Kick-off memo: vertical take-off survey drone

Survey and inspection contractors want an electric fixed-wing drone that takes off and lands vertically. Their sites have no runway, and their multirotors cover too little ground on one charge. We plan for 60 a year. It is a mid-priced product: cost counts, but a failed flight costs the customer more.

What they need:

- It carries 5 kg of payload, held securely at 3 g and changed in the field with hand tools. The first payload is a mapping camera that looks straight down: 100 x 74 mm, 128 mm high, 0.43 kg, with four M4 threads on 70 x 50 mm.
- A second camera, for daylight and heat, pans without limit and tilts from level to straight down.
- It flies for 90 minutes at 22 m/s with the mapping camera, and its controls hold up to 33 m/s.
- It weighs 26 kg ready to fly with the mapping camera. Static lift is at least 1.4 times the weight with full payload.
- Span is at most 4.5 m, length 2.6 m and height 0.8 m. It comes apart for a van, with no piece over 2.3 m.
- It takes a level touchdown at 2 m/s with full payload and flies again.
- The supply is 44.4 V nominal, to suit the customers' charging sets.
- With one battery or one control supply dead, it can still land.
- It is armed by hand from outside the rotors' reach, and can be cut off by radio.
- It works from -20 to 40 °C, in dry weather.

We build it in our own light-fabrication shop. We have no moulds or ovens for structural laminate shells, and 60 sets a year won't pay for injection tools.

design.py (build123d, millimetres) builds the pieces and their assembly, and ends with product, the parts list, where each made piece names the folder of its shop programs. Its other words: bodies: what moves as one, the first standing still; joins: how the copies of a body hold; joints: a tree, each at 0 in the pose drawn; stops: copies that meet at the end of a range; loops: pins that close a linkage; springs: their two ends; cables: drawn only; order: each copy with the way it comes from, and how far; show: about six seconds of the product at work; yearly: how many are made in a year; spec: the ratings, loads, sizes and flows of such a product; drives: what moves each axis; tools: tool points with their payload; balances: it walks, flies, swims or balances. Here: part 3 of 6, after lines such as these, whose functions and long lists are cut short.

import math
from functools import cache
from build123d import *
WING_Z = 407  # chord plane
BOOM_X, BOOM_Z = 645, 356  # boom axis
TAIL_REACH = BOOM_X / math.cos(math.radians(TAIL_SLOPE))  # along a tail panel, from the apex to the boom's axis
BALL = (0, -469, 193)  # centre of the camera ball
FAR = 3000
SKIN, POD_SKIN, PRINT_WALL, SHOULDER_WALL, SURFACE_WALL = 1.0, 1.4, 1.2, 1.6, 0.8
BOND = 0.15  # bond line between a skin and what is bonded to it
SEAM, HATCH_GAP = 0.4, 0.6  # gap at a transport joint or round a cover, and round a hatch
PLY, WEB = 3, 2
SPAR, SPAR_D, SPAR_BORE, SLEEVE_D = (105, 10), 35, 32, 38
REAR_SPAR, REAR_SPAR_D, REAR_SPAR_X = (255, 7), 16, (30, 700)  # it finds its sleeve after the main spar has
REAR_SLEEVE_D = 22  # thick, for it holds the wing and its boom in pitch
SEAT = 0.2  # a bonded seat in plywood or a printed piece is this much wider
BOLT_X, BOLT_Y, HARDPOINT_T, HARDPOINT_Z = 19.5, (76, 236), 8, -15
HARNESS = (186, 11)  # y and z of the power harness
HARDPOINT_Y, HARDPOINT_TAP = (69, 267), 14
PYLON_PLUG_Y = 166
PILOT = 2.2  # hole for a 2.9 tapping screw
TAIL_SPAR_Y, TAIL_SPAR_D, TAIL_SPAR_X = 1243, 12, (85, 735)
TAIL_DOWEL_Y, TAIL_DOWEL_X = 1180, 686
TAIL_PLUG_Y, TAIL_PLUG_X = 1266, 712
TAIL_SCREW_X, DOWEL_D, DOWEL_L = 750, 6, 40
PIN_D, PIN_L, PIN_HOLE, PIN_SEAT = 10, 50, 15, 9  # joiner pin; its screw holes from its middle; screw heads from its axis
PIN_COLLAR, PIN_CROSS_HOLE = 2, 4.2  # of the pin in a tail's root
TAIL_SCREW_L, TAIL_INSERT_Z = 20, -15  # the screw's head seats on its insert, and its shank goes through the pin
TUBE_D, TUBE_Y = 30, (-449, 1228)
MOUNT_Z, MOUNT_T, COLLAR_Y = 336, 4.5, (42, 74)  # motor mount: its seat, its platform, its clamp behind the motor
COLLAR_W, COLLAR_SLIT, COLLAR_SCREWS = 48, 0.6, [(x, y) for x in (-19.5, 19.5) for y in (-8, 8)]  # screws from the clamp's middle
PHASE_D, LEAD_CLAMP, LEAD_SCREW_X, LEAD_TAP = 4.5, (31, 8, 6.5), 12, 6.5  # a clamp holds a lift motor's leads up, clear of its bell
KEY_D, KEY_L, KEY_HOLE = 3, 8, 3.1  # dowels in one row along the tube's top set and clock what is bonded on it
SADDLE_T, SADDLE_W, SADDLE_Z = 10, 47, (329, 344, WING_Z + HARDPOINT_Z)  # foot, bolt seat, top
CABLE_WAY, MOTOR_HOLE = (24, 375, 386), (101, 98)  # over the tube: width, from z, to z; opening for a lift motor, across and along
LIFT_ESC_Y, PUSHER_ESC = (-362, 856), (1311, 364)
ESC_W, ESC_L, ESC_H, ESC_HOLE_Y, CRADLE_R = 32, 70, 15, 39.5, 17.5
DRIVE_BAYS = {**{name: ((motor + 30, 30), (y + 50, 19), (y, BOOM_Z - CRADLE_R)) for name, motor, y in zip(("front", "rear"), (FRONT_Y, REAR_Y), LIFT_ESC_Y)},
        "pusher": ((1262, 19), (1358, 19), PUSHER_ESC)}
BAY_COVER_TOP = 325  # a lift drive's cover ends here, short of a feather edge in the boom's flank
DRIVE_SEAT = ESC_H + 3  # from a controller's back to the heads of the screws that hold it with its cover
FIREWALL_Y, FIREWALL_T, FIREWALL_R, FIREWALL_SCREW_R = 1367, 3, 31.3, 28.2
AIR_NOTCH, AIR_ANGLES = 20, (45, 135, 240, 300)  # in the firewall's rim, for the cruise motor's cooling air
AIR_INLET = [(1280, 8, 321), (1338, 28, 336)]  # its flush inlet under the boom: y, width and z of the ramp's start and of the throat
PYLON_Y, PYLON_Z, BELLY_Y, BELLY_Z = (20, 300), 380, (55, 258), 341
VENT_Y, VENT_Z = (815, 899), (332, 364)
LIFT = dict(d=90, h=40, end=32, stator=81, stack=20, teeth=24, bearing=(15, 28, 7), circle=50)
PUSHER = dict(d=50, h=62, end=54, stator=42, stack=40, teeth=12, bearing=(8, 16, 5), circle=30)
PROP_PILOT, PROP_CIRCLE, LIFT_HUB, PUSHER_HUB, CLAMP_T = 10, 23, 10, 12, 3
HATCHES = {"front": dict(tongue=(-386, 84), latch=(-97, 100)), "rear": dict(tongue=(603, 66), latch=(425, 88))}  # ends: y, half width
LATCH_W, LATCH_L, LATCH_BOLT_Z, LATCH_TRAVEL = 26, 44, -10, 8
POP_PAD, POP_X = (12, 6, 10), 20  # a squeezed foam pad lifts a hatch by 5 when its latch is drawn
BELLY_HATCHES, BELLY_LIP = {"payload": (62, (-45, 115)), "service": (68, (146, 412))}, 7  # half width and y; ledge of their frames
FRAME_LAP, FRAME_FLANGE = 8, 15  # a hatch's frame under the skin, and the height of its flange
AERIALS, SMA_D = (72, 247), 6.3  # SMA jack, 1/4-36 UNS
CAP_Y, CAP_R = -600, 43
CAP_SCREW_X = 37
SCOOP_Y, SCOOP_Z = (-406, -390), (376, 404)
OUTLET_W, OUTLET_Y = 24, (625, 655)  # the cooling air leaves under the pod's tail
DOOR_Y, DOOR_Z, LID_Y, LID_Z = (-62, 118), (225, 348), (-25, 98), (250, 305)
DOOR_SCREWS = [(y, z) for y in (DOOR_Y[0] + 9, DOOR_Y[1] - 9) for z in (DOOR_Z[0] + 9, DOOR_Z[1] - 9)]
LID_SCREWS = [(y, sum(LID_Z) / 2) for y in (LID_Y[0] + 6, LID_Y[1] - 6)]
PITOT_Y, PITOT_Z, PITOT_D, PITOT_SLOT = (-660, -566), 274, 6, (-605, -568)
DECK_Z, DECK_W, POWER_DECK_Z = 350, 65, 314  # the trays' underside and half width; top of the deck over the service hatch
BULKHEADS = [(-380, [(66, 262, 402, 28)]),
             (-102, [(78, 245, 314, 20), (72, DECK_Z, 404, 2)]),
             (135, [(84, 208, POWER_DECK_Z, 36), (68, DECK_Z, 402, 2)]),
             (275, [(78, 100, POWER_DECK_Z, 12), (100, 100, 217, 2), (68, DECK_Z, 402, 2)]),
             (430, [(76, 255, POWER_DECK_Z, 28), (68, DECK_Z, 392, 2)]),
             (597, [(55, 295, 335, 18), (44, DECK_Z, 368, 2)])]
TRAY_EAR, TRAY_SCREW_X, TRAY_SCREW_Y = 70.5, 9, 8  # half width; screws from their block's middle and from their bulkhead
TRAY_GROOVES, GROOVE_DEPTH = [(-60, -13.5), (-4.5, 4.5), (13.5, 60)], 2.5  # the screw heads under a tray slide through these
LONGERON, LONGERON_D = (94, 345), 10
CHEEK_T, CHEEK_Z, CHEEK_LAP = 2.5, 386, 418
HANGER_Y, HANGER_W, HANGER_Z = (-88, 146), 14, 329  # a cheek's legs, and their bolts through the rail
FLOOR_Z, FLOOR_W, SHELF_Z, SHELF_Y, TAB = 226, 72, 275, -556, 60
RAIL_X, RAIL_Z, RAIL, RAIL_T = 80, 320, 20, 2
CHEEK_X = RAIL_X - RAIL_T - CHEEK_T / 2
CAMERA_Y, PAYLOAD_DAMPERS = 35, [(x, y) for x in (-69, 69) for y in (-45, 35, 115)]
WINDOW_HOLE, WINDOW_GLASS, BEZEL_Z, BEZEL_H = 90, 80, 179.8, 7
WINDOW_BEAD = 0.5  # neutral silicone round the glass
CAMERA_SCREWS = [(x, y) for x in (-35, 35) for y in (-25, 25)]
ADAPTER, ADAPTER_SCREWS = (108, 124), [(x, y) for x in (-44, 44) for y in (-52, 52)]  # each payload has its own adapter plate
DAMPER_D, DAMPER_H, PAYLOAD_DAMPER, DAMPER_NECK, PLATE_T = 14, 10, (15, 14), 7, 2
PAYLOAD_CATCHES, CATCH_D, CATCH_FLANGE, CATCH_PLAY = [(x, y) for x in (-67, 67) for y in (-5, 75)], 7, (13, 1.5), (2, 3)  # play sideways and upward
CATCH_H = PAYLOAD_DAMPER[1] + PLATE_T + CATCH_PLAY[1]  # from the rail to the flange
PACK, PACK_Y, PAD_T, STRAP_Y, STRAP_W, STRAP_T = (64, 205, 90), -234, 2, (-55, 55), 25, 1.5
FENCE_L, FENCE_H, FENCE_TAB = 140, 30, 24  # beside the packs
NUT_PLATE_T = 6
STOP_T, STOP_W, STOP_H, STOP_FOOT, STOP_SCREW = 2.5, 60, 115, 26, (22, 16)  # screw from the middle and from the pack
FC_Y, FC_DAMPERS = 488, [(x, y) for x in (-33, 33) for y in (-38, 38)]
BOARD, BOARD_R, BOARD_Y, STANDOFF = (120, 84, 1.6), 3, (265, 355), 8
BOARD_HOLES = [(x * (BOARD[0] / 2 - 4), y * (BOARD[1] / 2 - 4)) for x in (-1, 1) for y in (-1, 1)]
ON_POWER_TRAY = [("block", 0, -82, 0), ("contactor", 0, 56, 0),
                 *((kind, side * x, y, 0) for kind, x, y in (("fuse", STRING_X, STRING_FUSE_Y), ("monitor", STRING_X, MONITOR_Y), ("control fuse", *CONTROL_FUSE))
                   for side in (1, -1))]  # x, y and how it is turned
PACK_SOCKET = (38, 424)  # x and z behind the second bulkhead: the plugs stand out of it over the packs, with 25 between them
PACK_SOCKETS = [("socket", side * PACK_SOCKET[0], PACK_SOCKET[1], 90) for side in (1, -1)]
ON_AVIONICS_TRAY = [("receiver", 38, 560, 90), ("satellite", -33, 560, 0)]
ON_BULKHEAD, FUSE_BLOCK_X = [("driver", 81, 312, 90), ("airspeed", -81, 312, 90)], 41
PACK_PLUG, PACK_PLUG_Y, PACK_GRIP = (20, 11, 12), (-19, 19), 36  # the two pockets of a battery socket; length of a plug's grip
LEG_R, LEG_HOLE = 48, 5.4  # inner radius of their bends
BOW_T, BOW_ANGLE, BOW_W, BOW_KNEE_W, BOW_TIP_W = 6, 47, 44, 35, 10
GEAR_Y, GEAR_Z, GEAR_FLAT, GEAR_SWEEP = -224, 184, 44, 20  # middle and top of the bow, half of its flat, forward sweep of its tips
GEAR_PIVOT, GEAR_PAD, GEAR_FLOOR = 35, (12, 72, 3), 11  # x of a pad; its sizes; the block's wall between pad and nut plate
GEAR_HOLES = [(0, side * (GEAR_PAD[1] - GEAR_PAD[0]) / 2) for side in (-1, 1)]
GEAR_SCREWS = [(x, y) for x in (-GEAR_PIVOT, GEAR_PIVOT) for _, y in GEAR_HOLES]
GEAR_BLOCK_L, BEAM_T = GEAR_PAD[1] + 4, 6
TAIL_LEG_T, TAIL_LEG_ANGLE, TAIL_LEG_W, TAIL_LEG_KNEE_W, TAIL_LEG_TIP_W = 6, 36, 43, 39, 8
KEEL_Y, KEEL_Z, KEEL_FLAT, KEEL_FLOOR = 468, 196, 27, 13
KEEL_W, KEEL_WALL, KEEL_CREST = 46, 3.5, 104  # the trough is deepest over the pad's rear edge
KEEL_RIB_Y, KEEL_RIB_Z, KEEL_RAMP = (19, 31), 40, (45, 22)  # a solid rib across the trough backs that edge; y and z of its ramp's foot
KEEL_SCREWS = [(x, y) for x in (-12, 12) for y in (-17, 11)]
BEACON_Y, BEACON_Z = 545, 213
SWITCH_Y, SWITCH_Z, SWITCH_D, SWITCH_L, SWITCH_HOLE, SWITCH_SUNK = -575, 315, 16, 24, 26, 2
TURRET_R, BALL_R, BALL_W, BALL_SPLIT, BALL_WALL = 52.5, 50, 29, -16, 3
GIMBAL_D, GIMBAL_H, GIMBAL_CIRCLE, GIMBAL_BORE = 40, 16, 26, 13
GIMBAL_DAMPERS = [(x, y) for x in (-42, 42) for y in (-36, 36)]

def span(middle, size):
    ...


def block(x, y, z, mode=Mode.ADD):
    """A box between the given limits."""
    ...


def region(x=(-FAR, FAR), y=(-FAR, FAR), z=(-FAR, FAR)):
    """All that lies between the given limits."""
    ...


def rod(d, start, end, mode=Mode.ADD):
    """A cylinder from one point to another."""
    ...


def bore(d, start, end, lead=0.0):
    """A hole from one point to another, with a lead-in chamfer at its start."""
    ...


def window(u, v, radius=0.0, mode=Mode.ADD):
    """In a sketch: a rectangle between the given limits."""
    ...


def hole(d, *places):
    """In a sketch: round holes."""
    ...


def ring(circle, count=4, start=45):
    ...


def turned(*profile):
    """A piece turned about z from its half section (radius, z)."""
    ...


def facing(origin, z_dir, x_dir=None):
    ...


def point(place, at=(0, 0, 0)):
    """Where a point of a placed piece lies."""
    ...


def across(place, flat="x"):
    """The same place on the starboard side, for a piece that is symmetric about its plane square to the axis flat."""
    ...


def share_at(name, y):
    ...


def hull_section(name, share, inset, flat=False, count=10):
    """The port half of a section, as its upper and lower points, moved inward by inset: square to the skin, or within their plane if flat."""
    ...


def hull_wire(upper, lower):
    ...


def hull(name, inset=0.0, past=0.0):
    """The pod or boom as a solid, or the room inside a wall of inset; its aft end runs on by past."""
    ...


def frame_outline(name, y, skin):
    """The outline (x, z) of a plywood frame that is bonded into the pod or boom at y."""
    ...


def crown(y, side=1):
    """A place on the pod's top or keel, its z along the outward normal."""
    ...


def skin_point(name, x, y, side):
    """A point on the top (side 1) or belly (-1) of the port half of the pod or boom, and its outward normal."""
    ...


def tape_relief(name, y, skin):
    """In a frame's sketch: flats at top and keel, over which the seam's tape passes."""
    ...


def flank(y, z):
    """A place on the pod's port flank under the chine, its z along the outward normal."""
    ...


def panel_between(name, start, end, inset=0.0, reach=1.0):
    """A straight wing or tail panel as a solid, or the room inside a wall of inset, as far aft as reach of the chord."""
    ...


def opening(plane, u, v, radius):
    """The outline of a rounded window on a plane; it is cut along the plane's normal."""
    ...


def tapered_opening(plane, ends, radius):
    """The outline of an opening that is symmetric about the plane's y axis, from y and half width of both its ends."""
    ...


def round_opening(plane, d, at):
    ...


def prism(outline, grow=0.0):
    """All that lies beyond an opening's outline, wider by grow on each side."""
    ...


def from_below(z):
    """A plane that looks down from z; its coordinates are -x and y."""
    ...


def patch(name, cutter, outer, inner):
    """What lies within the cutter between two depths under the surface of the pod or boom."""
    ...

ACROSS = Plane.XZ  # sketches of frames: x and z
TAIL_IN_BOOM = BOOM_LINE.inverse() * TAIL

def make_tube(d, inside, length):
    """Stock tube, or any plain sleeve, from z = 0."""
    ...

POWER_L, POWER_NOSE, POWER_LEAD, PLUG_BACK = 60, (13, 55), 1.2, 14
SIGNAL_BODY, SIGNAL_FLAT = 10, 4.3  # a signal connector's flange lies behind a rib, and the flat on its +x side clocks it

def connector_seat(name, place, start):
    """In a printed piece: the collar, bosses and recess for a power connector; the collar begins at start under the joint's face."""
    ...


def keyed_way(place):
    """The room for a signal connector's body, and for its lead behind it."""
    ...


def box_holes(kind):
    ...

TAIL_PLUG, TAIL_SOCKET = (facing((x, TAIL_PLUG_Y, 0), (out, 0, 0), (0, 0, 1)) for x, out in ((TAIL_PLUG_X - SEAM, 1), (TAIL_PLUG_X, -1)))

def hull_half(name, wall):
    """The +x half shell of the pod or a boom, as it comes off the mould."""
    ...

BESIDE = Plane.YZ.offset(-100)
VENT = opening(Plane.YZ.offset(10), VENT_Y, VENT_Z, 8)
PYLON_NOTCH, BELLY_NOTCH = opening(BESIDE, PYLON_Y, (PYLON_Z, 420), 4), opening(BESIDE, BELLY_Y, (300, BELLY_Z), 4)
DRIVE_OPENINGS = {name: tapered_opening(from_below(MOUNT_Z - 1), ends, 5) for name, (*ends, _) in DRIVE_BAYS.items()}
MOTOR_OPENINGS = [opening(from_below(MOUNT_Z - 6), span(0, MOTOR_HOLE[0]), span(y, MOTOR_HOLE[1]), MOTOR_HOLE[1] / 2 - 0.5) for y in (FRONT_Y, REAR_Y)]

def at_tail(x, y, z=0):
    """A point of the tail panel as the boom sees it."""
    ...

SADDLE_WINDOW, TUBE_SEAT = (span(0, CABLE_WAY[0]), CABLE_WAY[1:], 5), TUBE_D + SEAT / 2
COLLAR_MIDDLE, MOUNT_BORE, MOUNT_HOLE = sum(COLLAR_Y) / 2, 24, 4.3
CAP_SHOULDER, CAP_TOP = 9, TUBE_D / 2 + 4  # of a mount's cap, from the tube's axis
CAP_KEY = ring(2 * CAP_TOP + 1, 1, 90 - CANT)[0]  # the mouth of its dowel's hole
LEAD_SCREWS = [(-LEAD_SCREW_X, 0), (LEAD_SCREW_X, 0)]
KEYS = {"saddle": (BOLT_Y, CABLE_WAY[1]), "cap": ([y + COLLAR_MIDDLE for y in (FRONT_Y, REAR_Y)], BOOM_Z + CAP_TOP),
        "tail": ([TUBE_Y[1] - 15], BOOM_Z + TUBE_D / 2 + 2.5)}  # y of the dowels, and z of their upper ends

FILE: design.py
def make_motor_mount():
    """The lift motor hangs under z = 0. Four screws from below draw the mount's seat onto the boom tube."""
    axis, disc = BOOM_Z - MOUNT_Z, LIFT["circle"] / 2 + 6
    with BuildPart() as mount:
        with BuildSketch() as plan:
            Circle(disc)
            window(span(0, COLLAR_W), (0, COLLAR_Y[1]))
            fillet([v for v in plan.vertices() if 0 < v.Y < disc], 9)
            hole(MOUNT_HOLE, *ring(LIFT["circle"]))
            hole(MOUNT_BORE, (0, 0))
        extrude(amount=MOUNT_T)
        block(span(0, COLLAR_W), COLLAR_Y, (0, axis - COLLAR_SLIT / 2))
        bore(TUBE_D, (0, COLLAR_Y[0], axis), (0, COLLAR_Y[1], axis))
        for x, y in COLLAR_SCREWS:
            bore(MOUNT_HOLE, (x, COLLAR_MIDDLE + y, 0), (x, COLLAR_MIDDLE + y, axis))
        for x, y in LEAD_SCREWS:
            bore(3, (x, COLLAR_MIDDLE + y, 0), (x, COLLAR_MIDDLE + y, LEAD_TAP + 1.5))
    return mount.part


def make_lead_clamp():
    """It hangs under z = 0, and squeezes the three leads by 0.3."""
    width, length, height = LEAD_CLAMP
    with BuildPart() as clamp:
        with BuildSketch():
            RectangleRounded(width, length, 2)
            hole(3.2, *LEAD_SCREWS)
        extrude(amount=-height)
        with BuildSketch(ACROSS):
            window(span(0, 2 * LEAD_SCREW_X - 6), (0.3 - PHASE_D, PHASE_D), 1.5)
        extrude(amount=length, both=True, mode=Mode.SUBTRACT)
    return clamp.part


def make_mount_cap():
    """The upper half of a motor mount's clamp, about the boom tube's axis. It is doweled and bonded on the tube, and so sets the motor's cant; to starboard it is turned end for end."""
    foot, half = COLLAR_SLIT / 2, COLLAR_W / 2
    with BuildPart() as cap:
        with BuildSketch():
            Polygon((half, foot), (half, CAP_SHOULDER), (10, CAP_TOP), (-10, CAP_TOP), (-half, CAP_SHOULDER), (-half, foot), align=None)
            hole(TUBE_SEAT, (0, 0))
        extrude(amount=(COLLAR_Y[1] - COLLAR_Y[0]) / 2, both=True)
        for x, z in COLLAR_SCREWS:
            bore(4, (x, foot, z), (x, CAP_TOP, z))
        bore(KEY_HOLE, (*CAP_KEY, 0), (0, 0, 0))
    return cap.part


def make_clamp_plate():
    with BuildPart() as plate:
        with BuildSketch():
            Circle(17)
            hole(6, (0, 0))
            hole(4.3, *ring(PROP_CIRCLE))
        extrude(amount=CLAMP_T)
    return plate.part


def controller_posts(y, z):
    """Two posts under z for the tabs of a speed controller."""
    for at in span(y, 2 * ESC_HOLE_Y):
        rod(7, (0, at, z + 1), (0, at, z - ESC_H + 2))
        bore(PILOT, (0, at, z - ESC_H + 2), (0, at, z - ESC_H + 12))


def make_cradle():
    """It hangs a speed controller under the boom tube, which is y."""
    with BuildPart() as cradle:
        block(span(0, 16), span(0, 2 * ESC_HOLE_Y), (-CRADLE_R, 4.5 - CRADLE_R))
        for y in span(0, 2 * ESC_HOLE_Y):
            rod(2 * CRADLE_R, (0, y - 4, 0), (0, y + 4, 0))
        controller_posts(0, -CRADLE_R)
        bore(TUBE_D + SEAT, (0, -50, 0), (0, 50, 0))
    return cradle.part


FIREWALL_SCREWS, FIREWALL_HOLE = ring(2 * FIREWALL_SCREW_R, 3, 90), 3.2
LEAD_HOLES = ring(PUSHER["circle"] + 8, 4, 90)[1:]
AIR_NOTCHES = [ring(2 * FIREWALL_R, 1, angle)[0] for angle in AIR_ANGLES]


@cache
def make_tail_block():
    """Bonded on the end of the boom tube: it takes the tail's spar, dowel and plug, the pusher's controller and its firewall."""
    end, (esc_y, esc_z) = TUBE_Y[1], PUSHER_ESC
    mouth, spar, pin = TAIL_PLUG_X + 3, TAIL_SPAR_X[1] + PIN_COLLAR + 0.3, TAIL_SPAR_X[1] + PIN_L / 2 + 0.5
    with BuildPart() as tail:
        rod(TUBE_D + 5, (0, TAIL_DOWEL_Y - 10, BOOM_Z), (0, end + 1, BOOM_Z))
        with BuildSketch(ACROSS.offset(-end - PLY)):
            add(frame_outline("boom", end + PLY / 2, SKIN))
            hole(9, *[(x, BOOM_Z + z) for x, z in ring(48, 4)], (0, BOOM_Z + 24))  # cables and cooling air
        extrude(amount=PLY)
        with BuildSketch(ACROSS.offset(-FIREWALL_Y)):
            add(frame_outline("boom", FIREWALL_Y - PLY / 2, SKIN))
            hole(2 * FIREWALL_SCREW_R - 8, (0, BOOM_Z))
            with BuildSketch(mode=Mode.SUBTRACT):  # the cooling air passes inside the rim
                with Locations(*((x, BOOM_Z + z) for x, z in AIR_NOTCHES)):
                    Circle(AIR_NOTCH / 2)
                with Locations((0, BOOM_Z)):
                    Circle(FIREWALL_R - 1.3, mode=Mode.INTERSECT)
        extrude(amount=8)
        block(span(0, 2), (FIREWALL_Y - 20, FIREWALL_Y - 7.5), (esc_z + 1, BOOM_Z + FIREWALL_SCREW_R))
        with BuildSketch(ACROSS.offset(5 - FIREWALL_Y)):  # channel round the controller
            window(span(0, 50), (BOOM_Z - 12, esc_z + 2))
            window(span(0, 46), (BOOM_Z - 12, esc_z), mode=Mode.SUBTRACT)
        extrude(amount=FIREWALL_Y - 5 - end - 1)
        controller_posts(esc_y, esc_z)
        rod(TAIL_SPAR_D + 7, at_tail(mouth, TAIL_SPAR_Y), at_tail(pin + 2, TAIL_SPAR_Y))
        rod(12, at_tail(TAIL_SCREW_X, TAIL_SPAR_Y), at_tail(TAIL_SCREW_X, TAIL_SPAR_Y, TAIL_INSERT_Z))
        block(span(0, 46), (end + 1, TAIL_SPAR_Y), (BOOM_Z - 3, BOOM_Z + 3))
        rod(DOWEL_D + 6, at_tail(mouth + 1, TAIL_DOWEL_Y), at_tail(TAIL_REACH - 10, TAIL_DOWEL_Y))
        rod(SIGNAL_BODY + 7, at_tail(mouth, TAIL_PLUG_Y), at_tail(mouth + 11, TAIL_PLUG_Y))
        bore(TUBE_D + SEAT, (0, TAIL_DOWEL_Y - 10, BOOM_Z), (0, end, BOOM_Z), 0.5)
        bore(TAIL_SPAR_D + SEAT, at_tail(mouth, TAIL_SPAR_Y), at_tail(spar, TAIL_SPAR_Y), 0.5)
        bore(PIN_D + SEAT, at_tail(mouth, TAIL_SPAR_Y), at_tail(pin, TAIL_SPAR_Y))
        bore(5, at_tail(TAIL_SCREW_X, TAIL_SPAR_Y), at_tail(TAIL_SCREW_X, TAIL_SPAR_Y, TAIL_INSERT_Z))
        bore(PIN_CROSS_HOLE, at_tail(TAIL_SCREW_X, TAIL_SPAR_Y), at_tail(TAIL_SCREW_X, TAIL_SPAR_Y, TAIL_INSERT_Z + TAIL_SCREW_L + 2))
        bore(8.4, at_tail(TAIL_SCREW_X, TAIL_SPAR_Y, TAIL_INSERT_Z), at_tail(TAIL_SCREW_X, TAIL_SPAR_Y, -40))
        bore(KEY_HOLE, (0, *KEYS["tail"][0], BOOM_Z), (0, *KEYS["tail"][0], BOOM_Z + TUBE_D))
        bore(DOWEL_D + SEAT, at_tail(mouth, TAIL_DOWEL_Y), at_tail(TAIL_DOWEL_X + DOWEL_L + 1, TAIL_DOWEL_Y))
        add(keyed_way(TAIL_IN_BOOM * TAIL_SOCKET), mode=Mode.SUBTRACT)
        bore(SIGNAL_BODY + 4.6, at_tail(mouth - 1, TAIL_PLUG_Y), at_tail(TAIL_PLUG_X + PLY + 2, TAIL_PLUG_Y))
        for x, z in FIREWALL_SCREWS:
            bore(4, (x, FIREWALL_Y, BOOM_Z + z), (x, FIREWALL_Y - 7, BOOM_Z + z))
    return tail.part


def make_firewall():
    with BuildPart() as firewall:
        with BuildSketch():
            Circle(FIREWALL_R)
            hole(FIREWALL_HOLE, *FIREWALL_SCREWS)
            hole(4.3, *ring(PUSHER["circle"]))
            hole(12, (0, 0))
            hole(10, *LEAD_HOLES)
            hole(AIR_NOTCH, *AIR_NOTCHES)
        extrude(amount=FIREWALL_T)
    return firewall.part


def boom_bar(y, inset=0.0):
    """A length of the boom's parallel middle, or the room inside it."""
    section = hull_section("boom", share_at("boom", PYLON_PLUG_Y), inset, flat=True)
    return Solid.extrude(Face(hull_wire(*[[Vector(p.X, y[0], p.Z) for p in quarter] for quarter in section])), Vector(0, y[1] - y[0], 0))


def pylon_plan(inset):
    """In a sketch: parallel along the hardpoints, with elliptical ends."""
    half, (front, rear) = SADDLE_W / 2 + 2 - inset, (HARDPOINT_Y[0] - 2, HARDPOINT_Y[1] + 2)
    window(span(0, 2 * half), (front, rear))
    for y, end in zip((front, rear), PYLON_Y):
        with Locations((0, y)):
            Ellipse(half, abs(end - y) - 5 - inset)


@cache
def make_pylon():
    """The fairing between boom and wing, with the deck that carries the boom's plug."""
    top = SADDLE_Z[2]
    with BuildPart() as pylon:
        add(boom_bar(PYLON_Y))
        add(prism(PYLON_NOTCH, -BOND), mode=Mode.INTERSECT)
        add(boom_bar((0, 400), PRINT_WALL), mode=Mode.SUBTRACT)
        with BuildSketch(Plane.XY.offset(PYLON_Z + BOND)):
            pylon_plan(0)
        extrude(amount=30)
        with BuildSketch(Plane.XY.offset(PYLON_Z)):
            pylon_plan(PRINT_WALL + 0.3)
        extrude(amount=40, mode=Mode.SUBTRACT)
        block(span(0, CABLE_WAY[0]), PYLON_Y, (PYLON_Z, CABLE_WAY[2] + 1), Mode.SUBTRACT)
        with BuildSketch(Plane.XY.offset(top - PLY)):
            window(span(0, SADDLE_W + 2), (BOLT_Y[0] + SADDLE_T / 2 + BOND, BOLT_Y[1] - SADDLE_T / 2 - BOND))
        extrude(amount=PLY - 0.3)
        connector_seat("Pylon plug", Pos(0, PYLON_PLUG_Y, top), 1)
        add(Pos(-BOOM_X, 0, WING_Z) * panel_between("inner", BOOM_X - 40, BOOM_X + 40, -SEAM), mode=Mode.SUBTRACT)
    return pylon.part


BELLY_SEAT = SADDLE_Z[0] - 5


@cache
def make_belly_cover():
    """It hides the boom's bolts."""
    with BuildPart() as cover:
        add(boom_bar(BELLY_Y))
        add(prism(BELLY_NOTCH, -SEAM), mode=Mode.INTERSECT)
        add(boom_bar((0, 400), PRINT_WALL), mode=Mode.SUBTRACT)
        for y in BOLT_Y:
            rod(10, (0, y, SADDLE_Z[0]), (0, y, BELLY_SEAT - 2.4))
            bore(3.3, (0, y, SADDLE_Z[0]), (0, y, 300))
            bore(6.4, (0, y, BELLY_SEAT), (0, y, 300))
    return cover.part


@cache
def make_vent():
    """A scoop on the boom's flank, with its mouth forward and three louvres."""
    (front, rear), (low, high) = VENT_Y, VENT_Z
    with BuildPart() as vent:
        add(patch("boom", prism(VENT, -BOND), -4, SKIN))
        add(hull("boom", -2.7) & prism(opening(BESIDE, (front - 20, rear - 3), (low + 3, high - 3), 5)), mode=Mode.SUBTRACT)
        with BuildSketch(Plane.YZ):
            with Locations((rear - 28, (low + high) / 2)):
                with GridLocations(13, 0, 3, 1):
                    SlotOverall(high - low - 12, 4, rotation=75)
        extrude(amount=50, mode=Mode.SUBTRACT)
    return vent.part


def air_inlet(wall=0.0):
    """The ramp that widens and rises into the boom, with or without its wall."""
    return Solid.make_loft([opening(ACROSS.offset(-y), span(0, width + 2 * wall), (300, z + wall), 1 + wall).outer_wire() for y, width, z in AIR_INLET], True)

@cache
def make_bay_cover(name):
    """It shuts a drive bay from below, and is held with the speed controller by its two screws. Slots, or the cruise drive's flush inlet, let the air in."""
    y, z = DRIVE_BAYS[name][2]
    with BuildPart() as cover:
        for at in span(y, 2 * ESC_HOLE_Y):
            rod(9, (0, at, z - ESC_H), (0, at, 300))
        if name == "pusher":
            add(air_inlet(PRINT_WALL))
        add(hull("boom", 0.5), mode=Mode.INTERSECT)
        add(patch("boom", prism(DRIVE_OPENINGS[name], -SEAM), 0, SKIN))
        add([prism(outline) for outline in MOTOR_OPENINGS], mode=Mode.SUBTRACT)
        for at in span(y, 2 * ESC_HOLE_Y):
            bore(3.2, (0, at, z), (0, at, 300))
            bore(6.2, (0, at, z - DRIVE_SEAT), (0, at, 300))
        if name == "pusher":
            add(air_inlet(), mode=Mode.SUBTRACT)
        else:
            with BuildSketch(Plane.XY.offset(300)):
                with Locations((0, y)):
                    with GridLocations(0, 14, 1, 4):
                        SlotOverall(22, 4)
            extrude(amount=40, mode=Mode.SUBTRACT)
            add(region(z=(BAY_COVER_TOP, FAR)), mode=Mode.SUBTRACT)
    return cover.part


# ================================================================ pod
def hatch_outline(name):
    return tapered_opening(Plane.XY.offset(375), HATCHES[name].values(), 12)


def toward_latch(name):
    return 1 if HATCHES[name]["latch"][0] > HATCHES[name]["tongue"][0] else -1


def latch_place(name):
    """Beyond the hatch's end, with its bolt toward the hatch."""
    on = toward_latch(name)
    return crown(HATCHES[name]["latch"][0] + on * (LATCH_L / 2 + 3)) * Rot(0, 0, 180 if on > 0 else 0)


FLANK, ABOVE = Plane.YZ.offset(40), Plane.XY.offset(335)
DOOR, LID = opening(FLANK, DOOR_Y, DOOR_Z, 12), opening(FLANK, LID_Y, LID_Z, 8)
SCOOP, CAP = opening(FLANK, SCOOP_Y, SCOOP_Z, 4), round_opening(ABOVE, 2 * CAP_R, (0, CAP_Y))
BELLY_OPENINGS = {name: opening(from_below(230), (-half, half), y, 12) for name, (half, y) in BELLY_HATCHES.items()}
SWITCH_OPENING = round_opening(FLANK, SWITCH_HOLE, (SWITCH_Y, SWITCH_Z))
PITOT_NOTCH = opening(from_below(295), span(0, PITOT_D + 4 + 2 * BOND), PITOT_SLOT, 2)


def pod_openings(port):
    """What is routed out of a pod half, from the side, from above and from below."""
    return [round_opening(FLANK, SLEEVE_D + SEAT, (SPAR[0], WING_Z + SPAR[1])), round_opening(FLANK, REAR_SLEEVE_D + SEAT, (REAR_SPAR[0], WING_Z + REAR_SPAR[1])),
            opening(FLANK, span(HARNESS[0], POWER_L + 4), span(WING_Z + HARNESS[1] - 4, 26), 6), SCOOP, DOOR if port else SWITCH_OPENING,
            *map(hatch_outline, HATCHES), CAP, *(round_opening(ABOVE, 6.5, (0, y)) for y in AERIALS),
            *(opening(ABOVE, span(0, LATCH_W + 2 * BOND), (end - toward_latch(name) * 6, end + toward_latch(name) * (LATCH_L + 3.6)), 4)
              for name, sizes in HATCHES.items() for end in sizes["latch"][:1]),
            round_opening(from_below(SHELF_Z - 5), 2 * TURRET_R + 4, (0, BALL[1])), *BELLY_OPENINGS.values(),
            opening(from_below(220), span(0, 2 * GEAR_FLAT + 1), span(GEAR_Y, GEAR_BLOCK_L + 1), 4),
            opening(from_below(230), span(0, KEEL_W + 3), span(KEEL_Y, 2 * KEEL_FLAT + 3), 4),
            round_opening(from_below(240), 13, (0, BEACON_Y)), PITOT_NOTCH,
            opening(from_below(275), span(0, OUTLET_W), OUTLET_Y, 8)]


@cache
def make_pod_half(port):
    with BuildPart() as half:
        add(hull_half("pod", POD_SKIN))
        add([prism(outline) for outline in pod_openings(port)], mode=Mode.SUBTRACT)
        if not port:
            mirror(about=Plane.YZ, mode=Mode.REPLACE)
    return half.part


@cache
def make_hatch(name):
    with BuildPart() as hatch:
        add(patch("pod", prism(hatch_outline(name), -HATCH_GAP), 0, POD_SKIN))
    return hatch.part


def under_crown(y, depth):
    at = point(crown(y), (0, 0, -depth))
    return at.Y, at.Z


TONGUE, SPINE_DEPTH = 12, 18


def make_hatch_spine(name):
    """Bonded under a hatch: its tongue hooks under the pod's skin, and the latch bolt lies over its other end."""
    start, end, on = HATCHES[name]["tongue"][0], HATCHES[name]["latch"][0], toward_latch(name)
    along = [start + on * 8 + (end - start - on * 6) * k / 10 for k in range(11)]
    tip = start - on * TONGUE
    with BuildPart() as spine:
        with BuildSketch(Plane.YZ):
            corners = [under_crown(tip, 10), under_crown(tip, POD_SKIN + 0.2), under_crown(tip + on * 3, POD_SKIN + 0.2), under_crown(start - on * 3, 6),
                       under_crown(start + on * 4, 6), *(under_crown(y, POD_SKIN + BOND) for y in along), *(under_crown(y, SPINE_DEPTH) for y in along[::-2])]
            Polygon(*(corners[::-1] if on > 0 else corners), align=None)
        extrude(amount=PLY / 2, both=True)
        with Locations(latch_place(name)):
            block((-5, 5), (0, LATCH_L / 2 + 4), (-30, 10), Mode.SUBTRACT)
            block((-5, 5), (0, LATCH_L / 2 + LATCH_TRAVEL + 3), (LATCH_BOLT_Z - 1.65, 10), Mode.SUBTRACT)
    return spine.part


BULKHEAD_Y = [y for y, _ in BULKHEADS]
LONGERON_Y, RAIL_Y, CHEEK_Y = (BULKHEAD_Y[0] - 5, BULKHEAD_Y[4] + 5), (BULKHEAD_Y[1] - 3, BULKHEAD_Y[3] + 3), (BULKHEAD_Y[1] - 10, BULKHEAD_Y[3] + 10)


POP_PADS = {k: Pos(POP_X, BULKHEAD_Y[k], skin_point("pod", POP_X, BULKHEAD_Y[k], 1)[0].Z - POD_SKIN - POP_PAD[2] + 0.3) for k in (1, 4)}


def make_bulkhead(k):
    y, windows = BULKHEADS[k]
    with BuildPart() as bulkhead:
        with BuildSketch():
            add(frame_outline("pod", y, POD_SKIN))
            tape_relief("pod", y, POD_SKIN)
            for half, low, high, radius in windows:
                window((-half, half), (low, high), radius, Mode.SUBTRACT)
            for side in (-1, 1):
                if y < LONGERON_Y[1]:
                    hole(LONGERON_D + SEAT, (side * LONGERON[0], LONGERON[1]))
                if RAIL_Y[0] < y < RAIL_Y[1]:
                    outside, foot = RAIL_X + SEAT / 2, RAIL_Z - RAIL_T - SEAT / 2
                    window((side * (outside - RAIL - SEAT), side * outside), (foot, foot + RAIL_T + SEAT), mode=Mode.SUBTRACT)
                    window((side * (outside - RAIL_T - SEAT), side * outside), (foot, foot + RAIL + SEAT), mode=Mode.SUBTRACT)
                    window(span(side * CHEEK_X, CHEEK_T + SEAT), (CHEEK_LAP, FAR), mode=Mode.SUBTRACT)
                if k == 2:
                    window((0, side * (TRAY_EAR + 0.3)), (DECK_Z, DECK_Z + PLY + 0.4), mode=Mode.SUBTRACT)
            for x in TRAY_GROOVES * (k == 1):
                window(x, (DECK_Z - GROOVE_DEPTH, DECK_Z + 1), mode=Mode.SUBTRACT)
            if k == 0:
                hole(3.3, *box_screws(ON_BULKHEAD))
            if k == 1:
                hole(3.3, *box_screws(PACK_SOCKETS))
                for x in (x + plug for _, x, *_ in PACK_SOCKETS for plug in PACK_PLUG_Y):
                    window(span(x, PACK_PLUG[1] + 2.6), span(PACK_SOCKET[1], PACK_PLUG[0] + 2.6), 2, Mode.SUBTRACT)
            if k < 2:
                window(span(0, TAB + SEAT), span(FLOOR_Z + PLY / 2, PLY + SEAT), mode=Mode.SUBTRACT)
            if k not in (2, 3):  # a hatch's spine or bolt passes
                window((-5, 5), (point(crown(y)).Z - SPINE_DEPTH - 5, FAR), 2, Mode.SUBTRACT)
            if k in POP_PADS:
                window(span(POP_X, POP_PAD[0] + SEAT), (point(POP_PADS[k]).Z, FAR), mode=Mode.SUBTRACT)
        extrude(amount=PLY / 2, both=True)
    return bulkhead.part


def make_cheek():
    """It carries the spar sleeves and laps into three bulkheads; the pod hangs from it by two legs that are bolted to the rail."""
    with BuildPart() as cheek:
        with BuildSketch() as outline:
            Polygon((CHEEK_Y[0], CHEEK_Z), (CHEEK_Y[1], CHEEK_Z), (CHEEK_Y[1], 430), (SPAR[0], 441), (CHEEK_Y[0], 436), align=None)
            for y in HANGER_Y:
                window(span(y, HANGER_W), (HANGER_Z - HANGER_W / 2, CHEEK_Z + 1))
            fillet(outline.vertices(), 2)
            hole(4.3, *((y, HANGER_Z) for y in HANGER_Y))
            for d, (y, z) in ((SLEEVE_D, SPAR), (REAR_SLEEVE_D, REAR_SPAR)):
                hole(d + SEAT, (y, WING_Z + z))
            for y in BULKHEAD_Y[1:4]:
                window(span(y, PLY + SEAT), (0, CHEEK_LAP), mode=Mode.SUBTRACT)
            for y in ((-78, -28), (-20, 28), (36, 76), (158, 236)):
                window(y, (CHEEK_Z + 9, CHEEK_Z + 40), 9, Mode.SUBTRACT)
        extrude(amount=CHEEK_T / 2, both=True)
    return cheek.part


def box_place(x, y, turn):
    return Pos(x, y, 0) * Rot(0, 0, turn)


def box_screws(boxes):
    return [tuple(point(box_place(*at), hole_at))[:2] for kind, *at in boxes for hole_at in box_holes(kind)]


# The power tray slides in from the battery bay, on the sills of two bulkheads; notches hold its ears down. The avionics tray lifts out through the rear hatch.
TRAY_BLOCKS = [Pos(x, BULKHEAD_Y[k] + side * TRAY_SCREW_Y, DECK_Z) for x, k, side in ((0, 1, -1), (40, 4, 1), (-40, 4, 1), (0, 5, -1))]
TRAY_SCREWS = [(-TRAY_SCREW_X, 0), (TRAY_SCREW_X, 0)]


def tray_holes(blocks):
    return [tuple(point(at, screw))[:2] for at in blocks for screw in TRAY_SCREWS]


def make_power_tray():
    """It carries the minus block, the contactor, and each string's main fuse, monitor and control fuse."""
    front, rear = PACK_Y + PACK[1] / 2 + 4.5, BULKHEAD_Y[2] + 6
    with BuildPart() as tray:
        with BuildSketch():
            window(span(0, 2 * DECK_W), (front, rear), 4)
            window(span(0, 2 * TRAY_EAR), (rear - 19, rear), 4)
            hole(3.3, *box_screws(ON_POWER_TRAY), *tray_holes(TRAY_BLOCKS[:1]))
            window(span(0, 104), (92, 124), 8, Mode.SUBTRACT)
            for side in (-1, 1):
                window((side * 26, side * 54), (20, 80), 8, Mode.SUBTRACT)
        extrude(amount=PLY)
    return tray.part


def make_avionics_tray():
    """It carries the flight controller and two receivers, and the radio underneath."""
    with BuildPart() as tray:
        with BuildSketch():
            window(span(0, 2 * DECK_W - 10), (BULKHEAD_Y[4] + PLY / 2 + 1, BULKHEAD_Y[5] - PLY / 2 - 1), 4)
            hole(3.3, *box_screws([*ON_AVIONICS_TRAY, ("radio", 0, FC_Y, 90)]), *tray_holes(TRAY_BLOCKS[1:]))
            hole(DAMPER_NECK + 0.1, *((x, FC_Y + y) for x, y in FC_DAMPERS))
            window(span(0, 44), span(FC_Y, 84), 8, Mode.SUBTRACT)
        extrude(amount=PLY)
    return tray.part


def make_power_deck():
    """Bonded under the windows of three bulkheads. The fuse blocks and both converter boards hang from it, over the service hatch."""
    front, rear = BULKHEAD_Y[2] + PLY / 2, BULKHEAD_Y[4] - PLY / 2
    with BuildPart() as deck:
        with BuildSketch():
            window(span(0, 2 * DECK_W), (front, rear))
            window(span(0, 88), (front - PLY, rear + PLY))
            hole(3.3, *box_screws([("fuse block", x, HARNESS[0], 0) for x in (-FUSE_BLOCK_X, FUSE_BLOCK_X)]), *((x, at + y) for at in BOARD_Y for x, y in BOARD_HOLES))
            window(span(0, 28), span(HARNESS[0], 66), 6, Mode.SUBTRACT)  # the trunks come down here
            for y in BOARD_Y:
                window(span(0, 96), span(y, 68), 10, Mode.SUBTRACT)
        extrude(amount=-PLY)
    return deck.part


def make_tray_block():
    """Bonded to a bulkhead, level with its sill, which is z = 0."""
    with BuildPart() as seat:
        block(span(0, 2 * TRAY_GROOVES[2][0]), span(0, 2 * TRAY_SCREW_Y - PLY - SEAT), (-14, 0))
        block(TRAY_GROOVES[1], (-FAR, FAR), (-GROOVE_DEPTH, 0), Mode.SUBTRACT)
        for x, y in TRAY_SCREWS:
            bore(PILOT, (x, y, 0), (x, y, -9))
    return seat.part


FENCE_X, FENCE_TABS = PACK[0] + 0.3 + PLY / 2, span(PACK_Y, FENCE_L - 2 * FENCE_TAB)
STOP_PLACES = [Pos(0, PACK_Y + end * PACK[1] / 2, FLOOR_Z + PLY) * Rot(0, 0, 0 if end > 0 else 180) for end in (-1, 1)]
STOP_HOLES = [(x, STOP_SCREW[1]) for x in (-STOP_SCREW[0], STOP_SCREW[0])]
STOP_SCREWS = [at * Pos(x, y, 0) for at in STOP_PLACES for x, y in STOP_HOLES]


def make_floor():
    front, rear = BULKHEAD_Y[:2]
    with BuildPart() as floor:
        with BuildSketch():
            window(span(0, 2 * FLOOR_W), (front + PLY / 2, rear - PLY / 2))
            window(span(0, TAB), (front - PLY / 2, rear + PLY / 2))
            hole(4.3, *[(point(at).X, point(at).Y) for at in STOP_SCREWS])
            for x, y in [(x, y) for x in (-FENCE_X, FENCE_X) for y in FENCE_TABS]:
                window(span(x, PLY + SEAT), span(y, FENCE_TAB + SEAT), 0, Mode.SUBTRACT)
        extrude(amount=PLY)
    return floor.part


def make_fence():
    """Its tabs are bonded in the floor; it keeps the packs from sliding sideways."""
    with BuildPart() as fence:
        with BuildSketch() as outline:
            window(span(PACK_Y, FENCE_L), (FLOOR_Z + PLY, FLOOR_Z + PLY + FENCE_H))
            fillet(outline.vertices().group_by(Axis.Y)[-1], 12)
            for y in FENCE_TABS:
                window(span(y, FENCE_TAB), (FLOOR_Z, FLOOR_Z + PLY))
        extrude(amount=PLY / 2, both=True)
    return fence.part


def make_floor_beam():
    """On either side of the gear block: it carries the legs' load to two bulkheads."""
    front, rear = BULKHEAD_Y[0] + PLY / 2, BULKHEAD_Y[1] - PLY / 2
    with BuildPart() as beam:
        with BuildSketch():
            Polygon((front, FLOOR_Z), (front, FLOOR_Z - 11), (front + 80, FLOOR_Z - 25), (GEAR_Y, FLOOR_Z - 30), (rear, FLOOR_Z - 30), (rear, FLOOR_Z), align=None)
        extrude(amount=BEAM_T / 2, both=True)
    return beam.part


def make_nut_plate():
    """Bonded under the floor, so that a stop is set from above alone."""
    with BuildPart() as plate:
        with BuildSketch():
            window(span(0, 2 * STOP_SCREW[0] + 14), span(STOP_SCREW[1], 14), 4)
            hole(4, *STOP_HOLES)
        extrude(amount=NUT_PLATE_T)
    return plate.part


def make_battery_pad():
    with BuildPart() as pad:
        with BuildSketch():
            RectangleRounded(2 * PACK[0] - 4, PACK[1] - 10, 6)
            with GridLocations(PACK[0] - 6, 60, 2, 3):
                RectangleRounded(34, 42, 6, mode=Mode.SUBTRACT)
        extrude(amount=PAD_T)
    return pad.part


def make_battery_stop():
    """Its upright stands on y = 0; the slots in its foot let it be set tight against the packs."""
    with BuildPart() as stop:
        with BuildSketch(Plane.YZ):
            for grow, mode in ((0, Mode.ADD), (STOP_T, Mode.SUBTRACT)):
                window((grow, 2 * STOP_H), (grow, 2 * STOP_H), 2 * STOP_T - grow, mode)
            window((0, STOP_FOOT), (0, STOP_H), mode=Mode.INTERSECT)
        extrude(amount=STOP_W / 2, both=True)
        with BuildSketch():
            with Locations(*STOP_HOLES):
                SlotOverall(9, 4.4, rotation=90)
        extrude(amount=STOP_T, mode=Mode.SUBTRACT)
        for d, z in ((26, 45), (38, 86)):
            bore(d, (0, 0, z), (0, STOP_T, z))
    return stop.part


@cache
def make_shelf():
    """It carries the turret."""
    rear = BULKHEAD_Y[0] - PLY / 2
    inner, stations = hull("pod", POD_SKIN + BOND), [SHELF_Y + (rear - SHELF_Y) * k / 10 for k in range(11)]
    edge = [(abs(inner.find_intersection_points(Axis((0, y, SHELF_Z), (1, 0, 0)))[0][0].X), y) for y in stations]
    with BuildPart() as shelf:
        with BuildSketch():
            Polygon(*edge, *[(-x, y) for x, y in edge[::-1]], align=None)
            window((-8, 8), span(SHELF_Y, 16), 3, Mode.SUBTRACT)  # pitot hoses
            hole(GIMBAL_D + 20, (0, BALL[1]))
            hole(DAMPER_NECK + 0.1, *((x, BALL[1] + y) for x, y in GIMBAL_DAMPERS))
            hole(34, (-55, rear - 26), (55, rear - 26))
        extrude(amount=PLY)
    return shelf.part


@cache
def make_ledge():
    """Bonded inside the sloping skin, it gives the shelf's edge a flat seat"""
    with BuildPart() as ledge:
        add(patch("pod", region((0, FAR), span(BALL[1], 120), (SHELF_Z - 12, SHELF_Z - SEAT / 2)), POD_SKIN + BOND, 6.5))
    return ledge.part


def make_rail():
    """Stock angle 20 x 20 x 2, its corner on the y axis."""
    with BuildPart() as rail:
        block((-RAIL, 0), RAIL_Y, (0, RAIL_T))
        block((-RAIL_T, 0), RAIL_Y, (0, RAIL))
        for d, places in ((DAMPER_NECK, PAYLOAD_DAMPERS), (4.3, PAYLOAD_CATCHES)):
            for x, y in places:
                if x > 0:
                    bore(d, (x - RAIL_X, y, 0), (x - RAIL_X, y, RAIL_T))
        for y in HANGER_Y:
            bore(4.3, (0, y, HANGER_Z - RAIL_Z + RAIL_T), (-RAIL_T, y, HANGER_Z - RAIL_Z + RAIL_T))
    return rail.part


def make_plate(dampers, holes, windows=()):
    """An aluminium plate that floats on rubber dampers."""
    xs, ys = zip(*dampers)
    with BuildPart() as plate:
        with BuildSketch():
            window((min(xs) - 6.5, max(xs) + 6.5), (min(ys) - 7, max(ys) + 7), 6)
            hole(DAMPER_NECK + 0.1, *dampers)
            for d, places in holes:
                hole(d, *places)
            for x, y in windows:
                window(x, y, 5, Mode.SUBTRACT)
        extrude(amount=PLATE_T)
    return plate.part


def make_payload_plate():
    """It stays in the pod; its clinch nuts take the screws of a payload's adapter from below."""
    return make_plate(PAYLOAD_DAMPERS, [(5.4, [(x, CAMERA_Y + y) for x, y in ADAPTER_SCREWS]), (CATCH_D + 2 * CATCH_PLAY[0], PAYLOAD_CATCHES)],
                      [((-34, 34), (CAMERA_Y + end * 44, CAMERA_Y + end * 76)) for end in (-1, 1)] + [((-50, 50), span(CAMERA_Y, 72))])


def make_catch_sleeve():
    """It stands on a rail and passes through the payload plate, and its flange lies over the plate."""
    (flange, thick), r = CATCH_FLANGE, CATCH_D / 2
    return turned((2.15, 0), (r, 0), (r, CATCH_H), (flange / 2, CATCH_H), (flange / 2, CATCH_H + thick), (2.15, CATCH_H + thick))


def make_adapter():
    """The mapping camera is screwed to it on the bench, and both go in through the payload hatch."""
    with BuildPart() as adapter:
        with BuildSketch():
            RectangleRounded(*ADAPTER, 10)
            hole(4.3, *CAMERA_SCREWS, *ADAPTER_SCREWS)
            window(span(0, 54), span(0, 68), 5, Mode.SUBTRACT)
            for end in (-1, 1):
                window(span(0, 66), (end * 42, end * FAR), 5, Mode.SUBTRACT)
        extrude(amount=-PLATE_T)
    return adapter.part


def make_controller_plate():
    return make_plate(FC_DAMPERS, [(3.3, box_holes("controller"))], [((-24, 24), (-20, 20))])


def make_gimbal_plate():
    return make_plate(GIMBAL_DAMPERS, [(2.7, ring(GIMBAL_CIRCLE)), (12.6, [(0, 0)])], [((end * 24, end * 41), (-25, 25)) for end in (-1, 1)])


def make_converter_board():
    with BuildPart() as board:
        with BuildSketch():
            RectangleRounded(*BOARD[:2], BOARD_R)
            hole(3.2, *BOARD_HOLES)
        extrude(amount=BOARD[2])
    return board.part


# ---------------------------------------------------------------- fittings in the pod's skin
def boss(place, d, start, end):
    rod(d, point(place, (0, 0, -start)), point(place, (0, 0, -end)))


def drilled(place, d, depth):
    bore(d, point(place, (0, 0, 3)), point(place, (0, 0, -depth)))


def skin_place(x, y, side):
    """A place on the pod's top (side 1) or belly (-1) to port, its z along the outward normal."""
    return facing(*skin_point("pod", x, y, side))


BELLY_SCREWS = {name: [place for y in (front + BELLY_LIP, rear - BELLY_LIP) for at in [skin_place(half - BELLY_LIP, y, -1)] for place in (at, across(at))]
                for name, (half, (front, rear)) in BELLY_HATCHES.items()}
INSERT_DEPTH = POD_SKIN + 0.4
BELLY_HOLE = 3.6  # ISO 273 coarse for M3, since hatch and frame are both printed


@cache
def flanged_ring(outline, way_in, rise):
    """In a part: a ring under the pod's skin round an opening, with a flange round the way in that stiffens it."""
    room = hull("pod", POD_SKIN + BOND)
    add(patch("pod", prism(outline, FRAME_LAP), POD_SKIN + BOND, 3.6))
    add((room & prism(way_in, SHOULDER_WALL)) - Pos(0, 0, rise) * room)
    add(prism(way_in), mode=Mode.SUBTRACT)


def make_belly_frame(name):
    """Bonded inside both pod halves, round a hatch in the belly."""
    half, (front, rear) = BELLY_HATCHES[name]
    with BuildPart() as frame:
        flanged_ring(BELLY_OPENINGS[name], opening(from_below(230), span(0, 2 * (half - BELLY_LIP)), (front + BELLY_LIP, rear - BELLY_LIP), 20), FRAME_FLANGE)
        for at in BELLY_SCREWS[name]:
            boss(at, 8, 2.5, 9)
            drilled(at, 4, 9)
    return frame.part


@cache
def make_belly_hatch(name):
    with BuildPart() as hatch:
        add(patch("pod", prism(BELLY_OPENINGS[name], -SEAM), 0, POD_SKIN))
        if name == "payload":
            bore(WINDOW_HOLE, (0, CAMERA_Y, BEZEL_Z - 5), (0, CAMERA_Y, BEZEL_Z + 10))
        for at in BELLY_SCREWS[name]:
            drilled(at, BELLY_HOLE, 3)
    return hatch.part


@cache
def make_switch_seat():
    """It fills the arming switch's opening, and is bonded behind it."""
    at = flank(SWITCH_Y, SWITCH_Z)
    with BuildPart() as seat:
        add(patch("pod", prism(SWITCH_OPENING, 4), POD_SKIN + BOND, 6.5))
        add(patch("pod", prism(SWITCH_OPENING, -BOND), 0, 3))
        drilled(at, SWITCH_D + 4, SWITCH_SUNK)
        drilled(at, SWITCH_D + SEAT, 10)
        mirror(about=Plane.YZ, mode=Mode.REPLACE)
    return seat.part


@cache
def make_door_frame():
    with BuildPart() as frame:
        add(patch("pod", prism(DOOR, 8), POD_SKIN + BOND, 6.5))
        add(prism(opening(FLANK, (DOOR_Y[0] + 7, DOOR_Y[1] - 7), (DOOR_Z[0] + 7, DOOR_Z[1] - 7), 24)), mode=Mode.SUBTRACT)
        for at in DOOR_SCREWS:
            boss(flank(*at), 7, 2.5, 10)
            drilled(flank(*at), PILOT, 10)
    return frame.part


@cache
def make_door():
    """The side door to the mapping camera, with a ledge for the lid over its memory card."""
    with BuildPart() as door:
        add(patch("pod", prism(LID, 5), 1, 3.6))
        add(patch("pod", prism(DOOR, -SEAM), 0, POD_SKIN))
        add(prism(LID) - hull("pod", POD_SKIN + BOND), mode=Mode.SUBTRACT)
        add(prism(opening(FLANK, (LID_Y[0] + 12, LID_Y[1] - 12), (LID_Z[0] + 5, LID_Z[1] - 5), 4)), mode=Mode.SUBTRACT)
        for at in LID_SCREWS:
            boss(flank(*at), 7, 2.5, 10)
            drilled(flank(*at), PILOT, 10)
        for at in DOOR_SCREWS:
            drilled(flank(*at), 3.2, 3)
    return door.part


@cache
def make_lid():
    with BuildPart() as lid:
        add(patch("pod", prism(LID, -SEAM), 0, POD_SKIN))
        for at in LID_SCREWS:
            drilled(flank(*at), 3.2, 3)
    return lid.part


@cache
def make_scoop():
    """It faces forward and leads air over the packs; its flange is bonded behind the skin."""
    duct = SCOOP_Z[0] + 2.5, SCOOP_Z[1] - 2.5
    with BuildPart() as scoop:
        add(patch("pod", prism(SCOOP, -BOND), -4, 3))
        add(hull("pod", -2.7) & prism(opening(FLANK, (SCOOP_Y[0] - 10, SCOOP_Y[1] - 2), duct, 2)), mode=Mode.SUBTRACT)
        add(patch("pod", prism(SCOOP, 6) - prism(opening(FLANK, (SCOOP_Y[0], SCOOP_Y[1] - 2), duct, 2)), POD_SKIN + BOND, 5))
    return scoop.part


CAP_SEAT = crown(CAP_Y) * Pos(0, 0, -9)
CAP_SCREWS = [place for at in [skin_place(CAP_SCREW_X, CAP_Y, 1)] for place in (at, across(at))]


@cache
def make_nose_cap():
    """A satellite receiver is bonded to the collar under it, and comes out with it."""
    with BuildPart() as cap:
        add(CAP_SEAT * make_tube(34, 28, 12))
        add(hull("pod", 1), mode=Mode.INTERSECT)
        add(patch("pod", prism(CAP, -SEAM), 0, POD_SKIN))
        for at in CAP_SCREWS:
            drilled(at, 3.2, 3)
    return cap.part


@cache
def make_cap_ring():
    """Bonded inside both pod halves; the nose cap is screwed to it."""
    with BuildPart() as seat:
        flanged_ring(CAP, opening(ABOVE, span(0, 2 * CAP_SCREW_X - 12), span(CAP_Y, 2 * CAP_SCREW_X), 30), -FRAME_FLANGE)
        for at in CAP_SCREWS:
            boss(at, 7, 2.5, 10)
            drilled(at, PILOT, 10)
    return seat.part


@cache
def make_aerial_seat():
    """A doubler across the seam, into which an aerial's socket is potted"""
    at = crown(AERIALS[1])
    with BuildPart() as seat:
        add(at * Pos(0, 0, -6) * make_tube(26, SMA_D + SEAT, 6))
        add(hull("pod", POD_SKIN + BOND), mode=Mode.INTERSECT)
    return at.inverse() * seat.part


def make_pitot_holder():
    front, rear = PITOT_SLOT[0] + BOND, PITOT_SLOT[1] - BOND
    with BuildPart() as holder:
        with BuildSketch(Plane.XY.offset(PITOT_Z - 11)):
            window(span(0, PITOT_D + 4), (front, rear), 2)
        extrude(amount=23)
        with BuildSketch(Plane.YZ):
            Polygon((front, PITOT_Z - 11), (rear, PITOT_Z - 11), (front, PITOT_Z - 2), align=None)
        extrude(amount=10, both=True, mode=Mode.SUBTRACT)
        rod(PITOT_D + 3, (0, front - 6, PITOT_Z), (0, rear - 3, PITOT_Z))
        bore(PITOT_D + SEAT, (0, front - 6, PITOT_Z), (0, rear, PITOT_Z))
    return holder.part


def make_bezel():
    """It frames the glass in the payload hatch; z = 0 lies on the skin."""
    glass, outside = WINDOW_GLASS / 2 + WINDOW_BEAD, WINDOW_HOLE / 2 - BOND
    return turned((glass - 3, -1.5), (outside + 3, -1.5), (outside + 4, 0), (outside, 0), (outside, BEZEL_H), (glass, BEZEL_H), (glass, 0), (glass - 3, 0))


# ---------------------------------------------------------------- legs
def make_gear_block():
    """Bonded under the floor, between the beams. Either end stands on a rubber pad at z = 0, and holds a nut plate in its well."""
    top, inner = FLOOR_Z - GEAR_Z - GEAR_PAD[2] - BOND, GEAR_PIVOT - GEAR_PAD[0] / 2 - 2.5
    with BuildPart() as gear:
        with BuildSketch():
            RectangleRounded(2 * GEAR_FLAT, GEAR_BLOCK_L, 4)
        extrude(amount=top)
        with BuildSketch(Plane.XY.offset(PRINT_WALL)):
            RectangleRounded(2 * inner, GEAR_BLOCK_L - 2 * SHOULDER_WALL, 2)
        extrude(amount=top, mode=Mode.SUBTRACT)
        with BuildSketch(Plane.XY.offset(GEAR_FLOOR)):
            with Locations((-GEAR_PIVOT, 0), (GEAR_PIVOT, 0)):
                RectangleRounded(GEAR_PAD[0] + SEAT, GEAR_PAD[1] + SEAT, 2)
        extrude(amount=top, mode=Mode.SUBTRACT)
        for x, y in GEAR_SCREWS:
            bore(LEG_HOLE, (x, y, 0), (x, y, GEAR_FLOOR))
    return gear.part


def make_gear_strip(thickness, d):
    """A pad under the gear block, or the nut plate over it."""
    with BuildPart() as strip:
        with BuildSketch():
            RectangleRounded(*GEAR_PAD[:2], 3)
            hole(d, *GEAR_HOLES)
        extrude(amount=thickness)
    return strip.part


def make_gear_pad():
    return make_gear_strip(GEAR_PAD[2], LEG_HOLE)


def make_gear_plate():
    return make_gear_strip(NUT_PLATE_T, 5)


def make_keel_block():
    """A trough between the last two bulkheads, with the tail leg's pad and the beacon's seat."""
    front, rear = BULKHEAD_Y[4] + PLY / 2 + BOND - KEEL_Y, BULKHEAD_Y[5] - PLY / 2 - BOND - KEEL_Y
    y, z = BEACON_Y - KEEL_Y, BEACON_Z - KEEL_Z
    with BuildPart() as keel:
        with BuildSketch(Plane.YZ):
            Polygon((front, 7), (-KEEL_FLAT, 7), (-KEEL_FLAT, 0), (KEEL_FLAT, 0), (KEEL_FLAT, 14), (rear, 40), (rear, 80),
                    (KEEL_FLAT + 15, KEEL_CREST), (KEEL_FLAT - 10, KEEL_CREST), (front, 59), align=None)
        extrude(amount=KEEL_W / 2, both=True)
        with BuildSketch(Plane.YZ):
            Polygon((front + 2, KEEL_FLOOR), (KEEL_RIB_Y[0], KEEL_FLOOR), *((at, KEEL_RIB_Z) for at in KEEL_RIB_Y), KEEL_RAMP,
                    (rear - 2, 42), (rear - 2, FAR), (front + 2, FAR), align=None)
        extrude(amount=KEEL_W / 2 - KEEL_WALL, both=True, mode=Mode.SUBTRACT)
        rod(12, (0, y, z), (0, y, z + 14))
        bore(8 + SEAT, (0, y, z), (0, y, z + 24))
        for x, y in KEEL_SCREWS:
            bore(LEG_HOLE, (x, y, 0), (x, y, KEEL_FLOOR))
    return keel.part


def make_keel_plate():
    """Bonded in the trough, it takes the tail leg's screws."""
    xs, ys = zip(*KEEL_SCREWS)
    with BuildPart() as plate:
        with BuildSketch():
            window((min(xs) - 7, max(xs) + 7), (min(ys) - 7, max(ys) + 7), 6)
            hole(5, *KEEL_SCREWS)
        extrude(amount=NUT_PLATE_T)
    return plate.part


LEGS = {"bow": dict(t=BOW_T, angle=BOW_ANGLE, flat=GEAR_FLAT, top=GEAR_Z, width=BOW_W, knee=BOW_KNEE_W, tip=BOW_TIP_W, sweep=-GEAR_SWEEP, screws=GEAR_SCREWS),
        "tail": dict(t=TAIL_LEG_T, angle=TAIL_LEG_ANGLE, flat=KEEL_FLAT, top=KEEL_Z, width=TAIL_LEG_W, knee=TAIL_LEG_KNEE_W, tip=TAIL_LEG_TIP_W, sweep=0,
                     screws=[(y, x) for x, y in KEEL_SCREWS])}
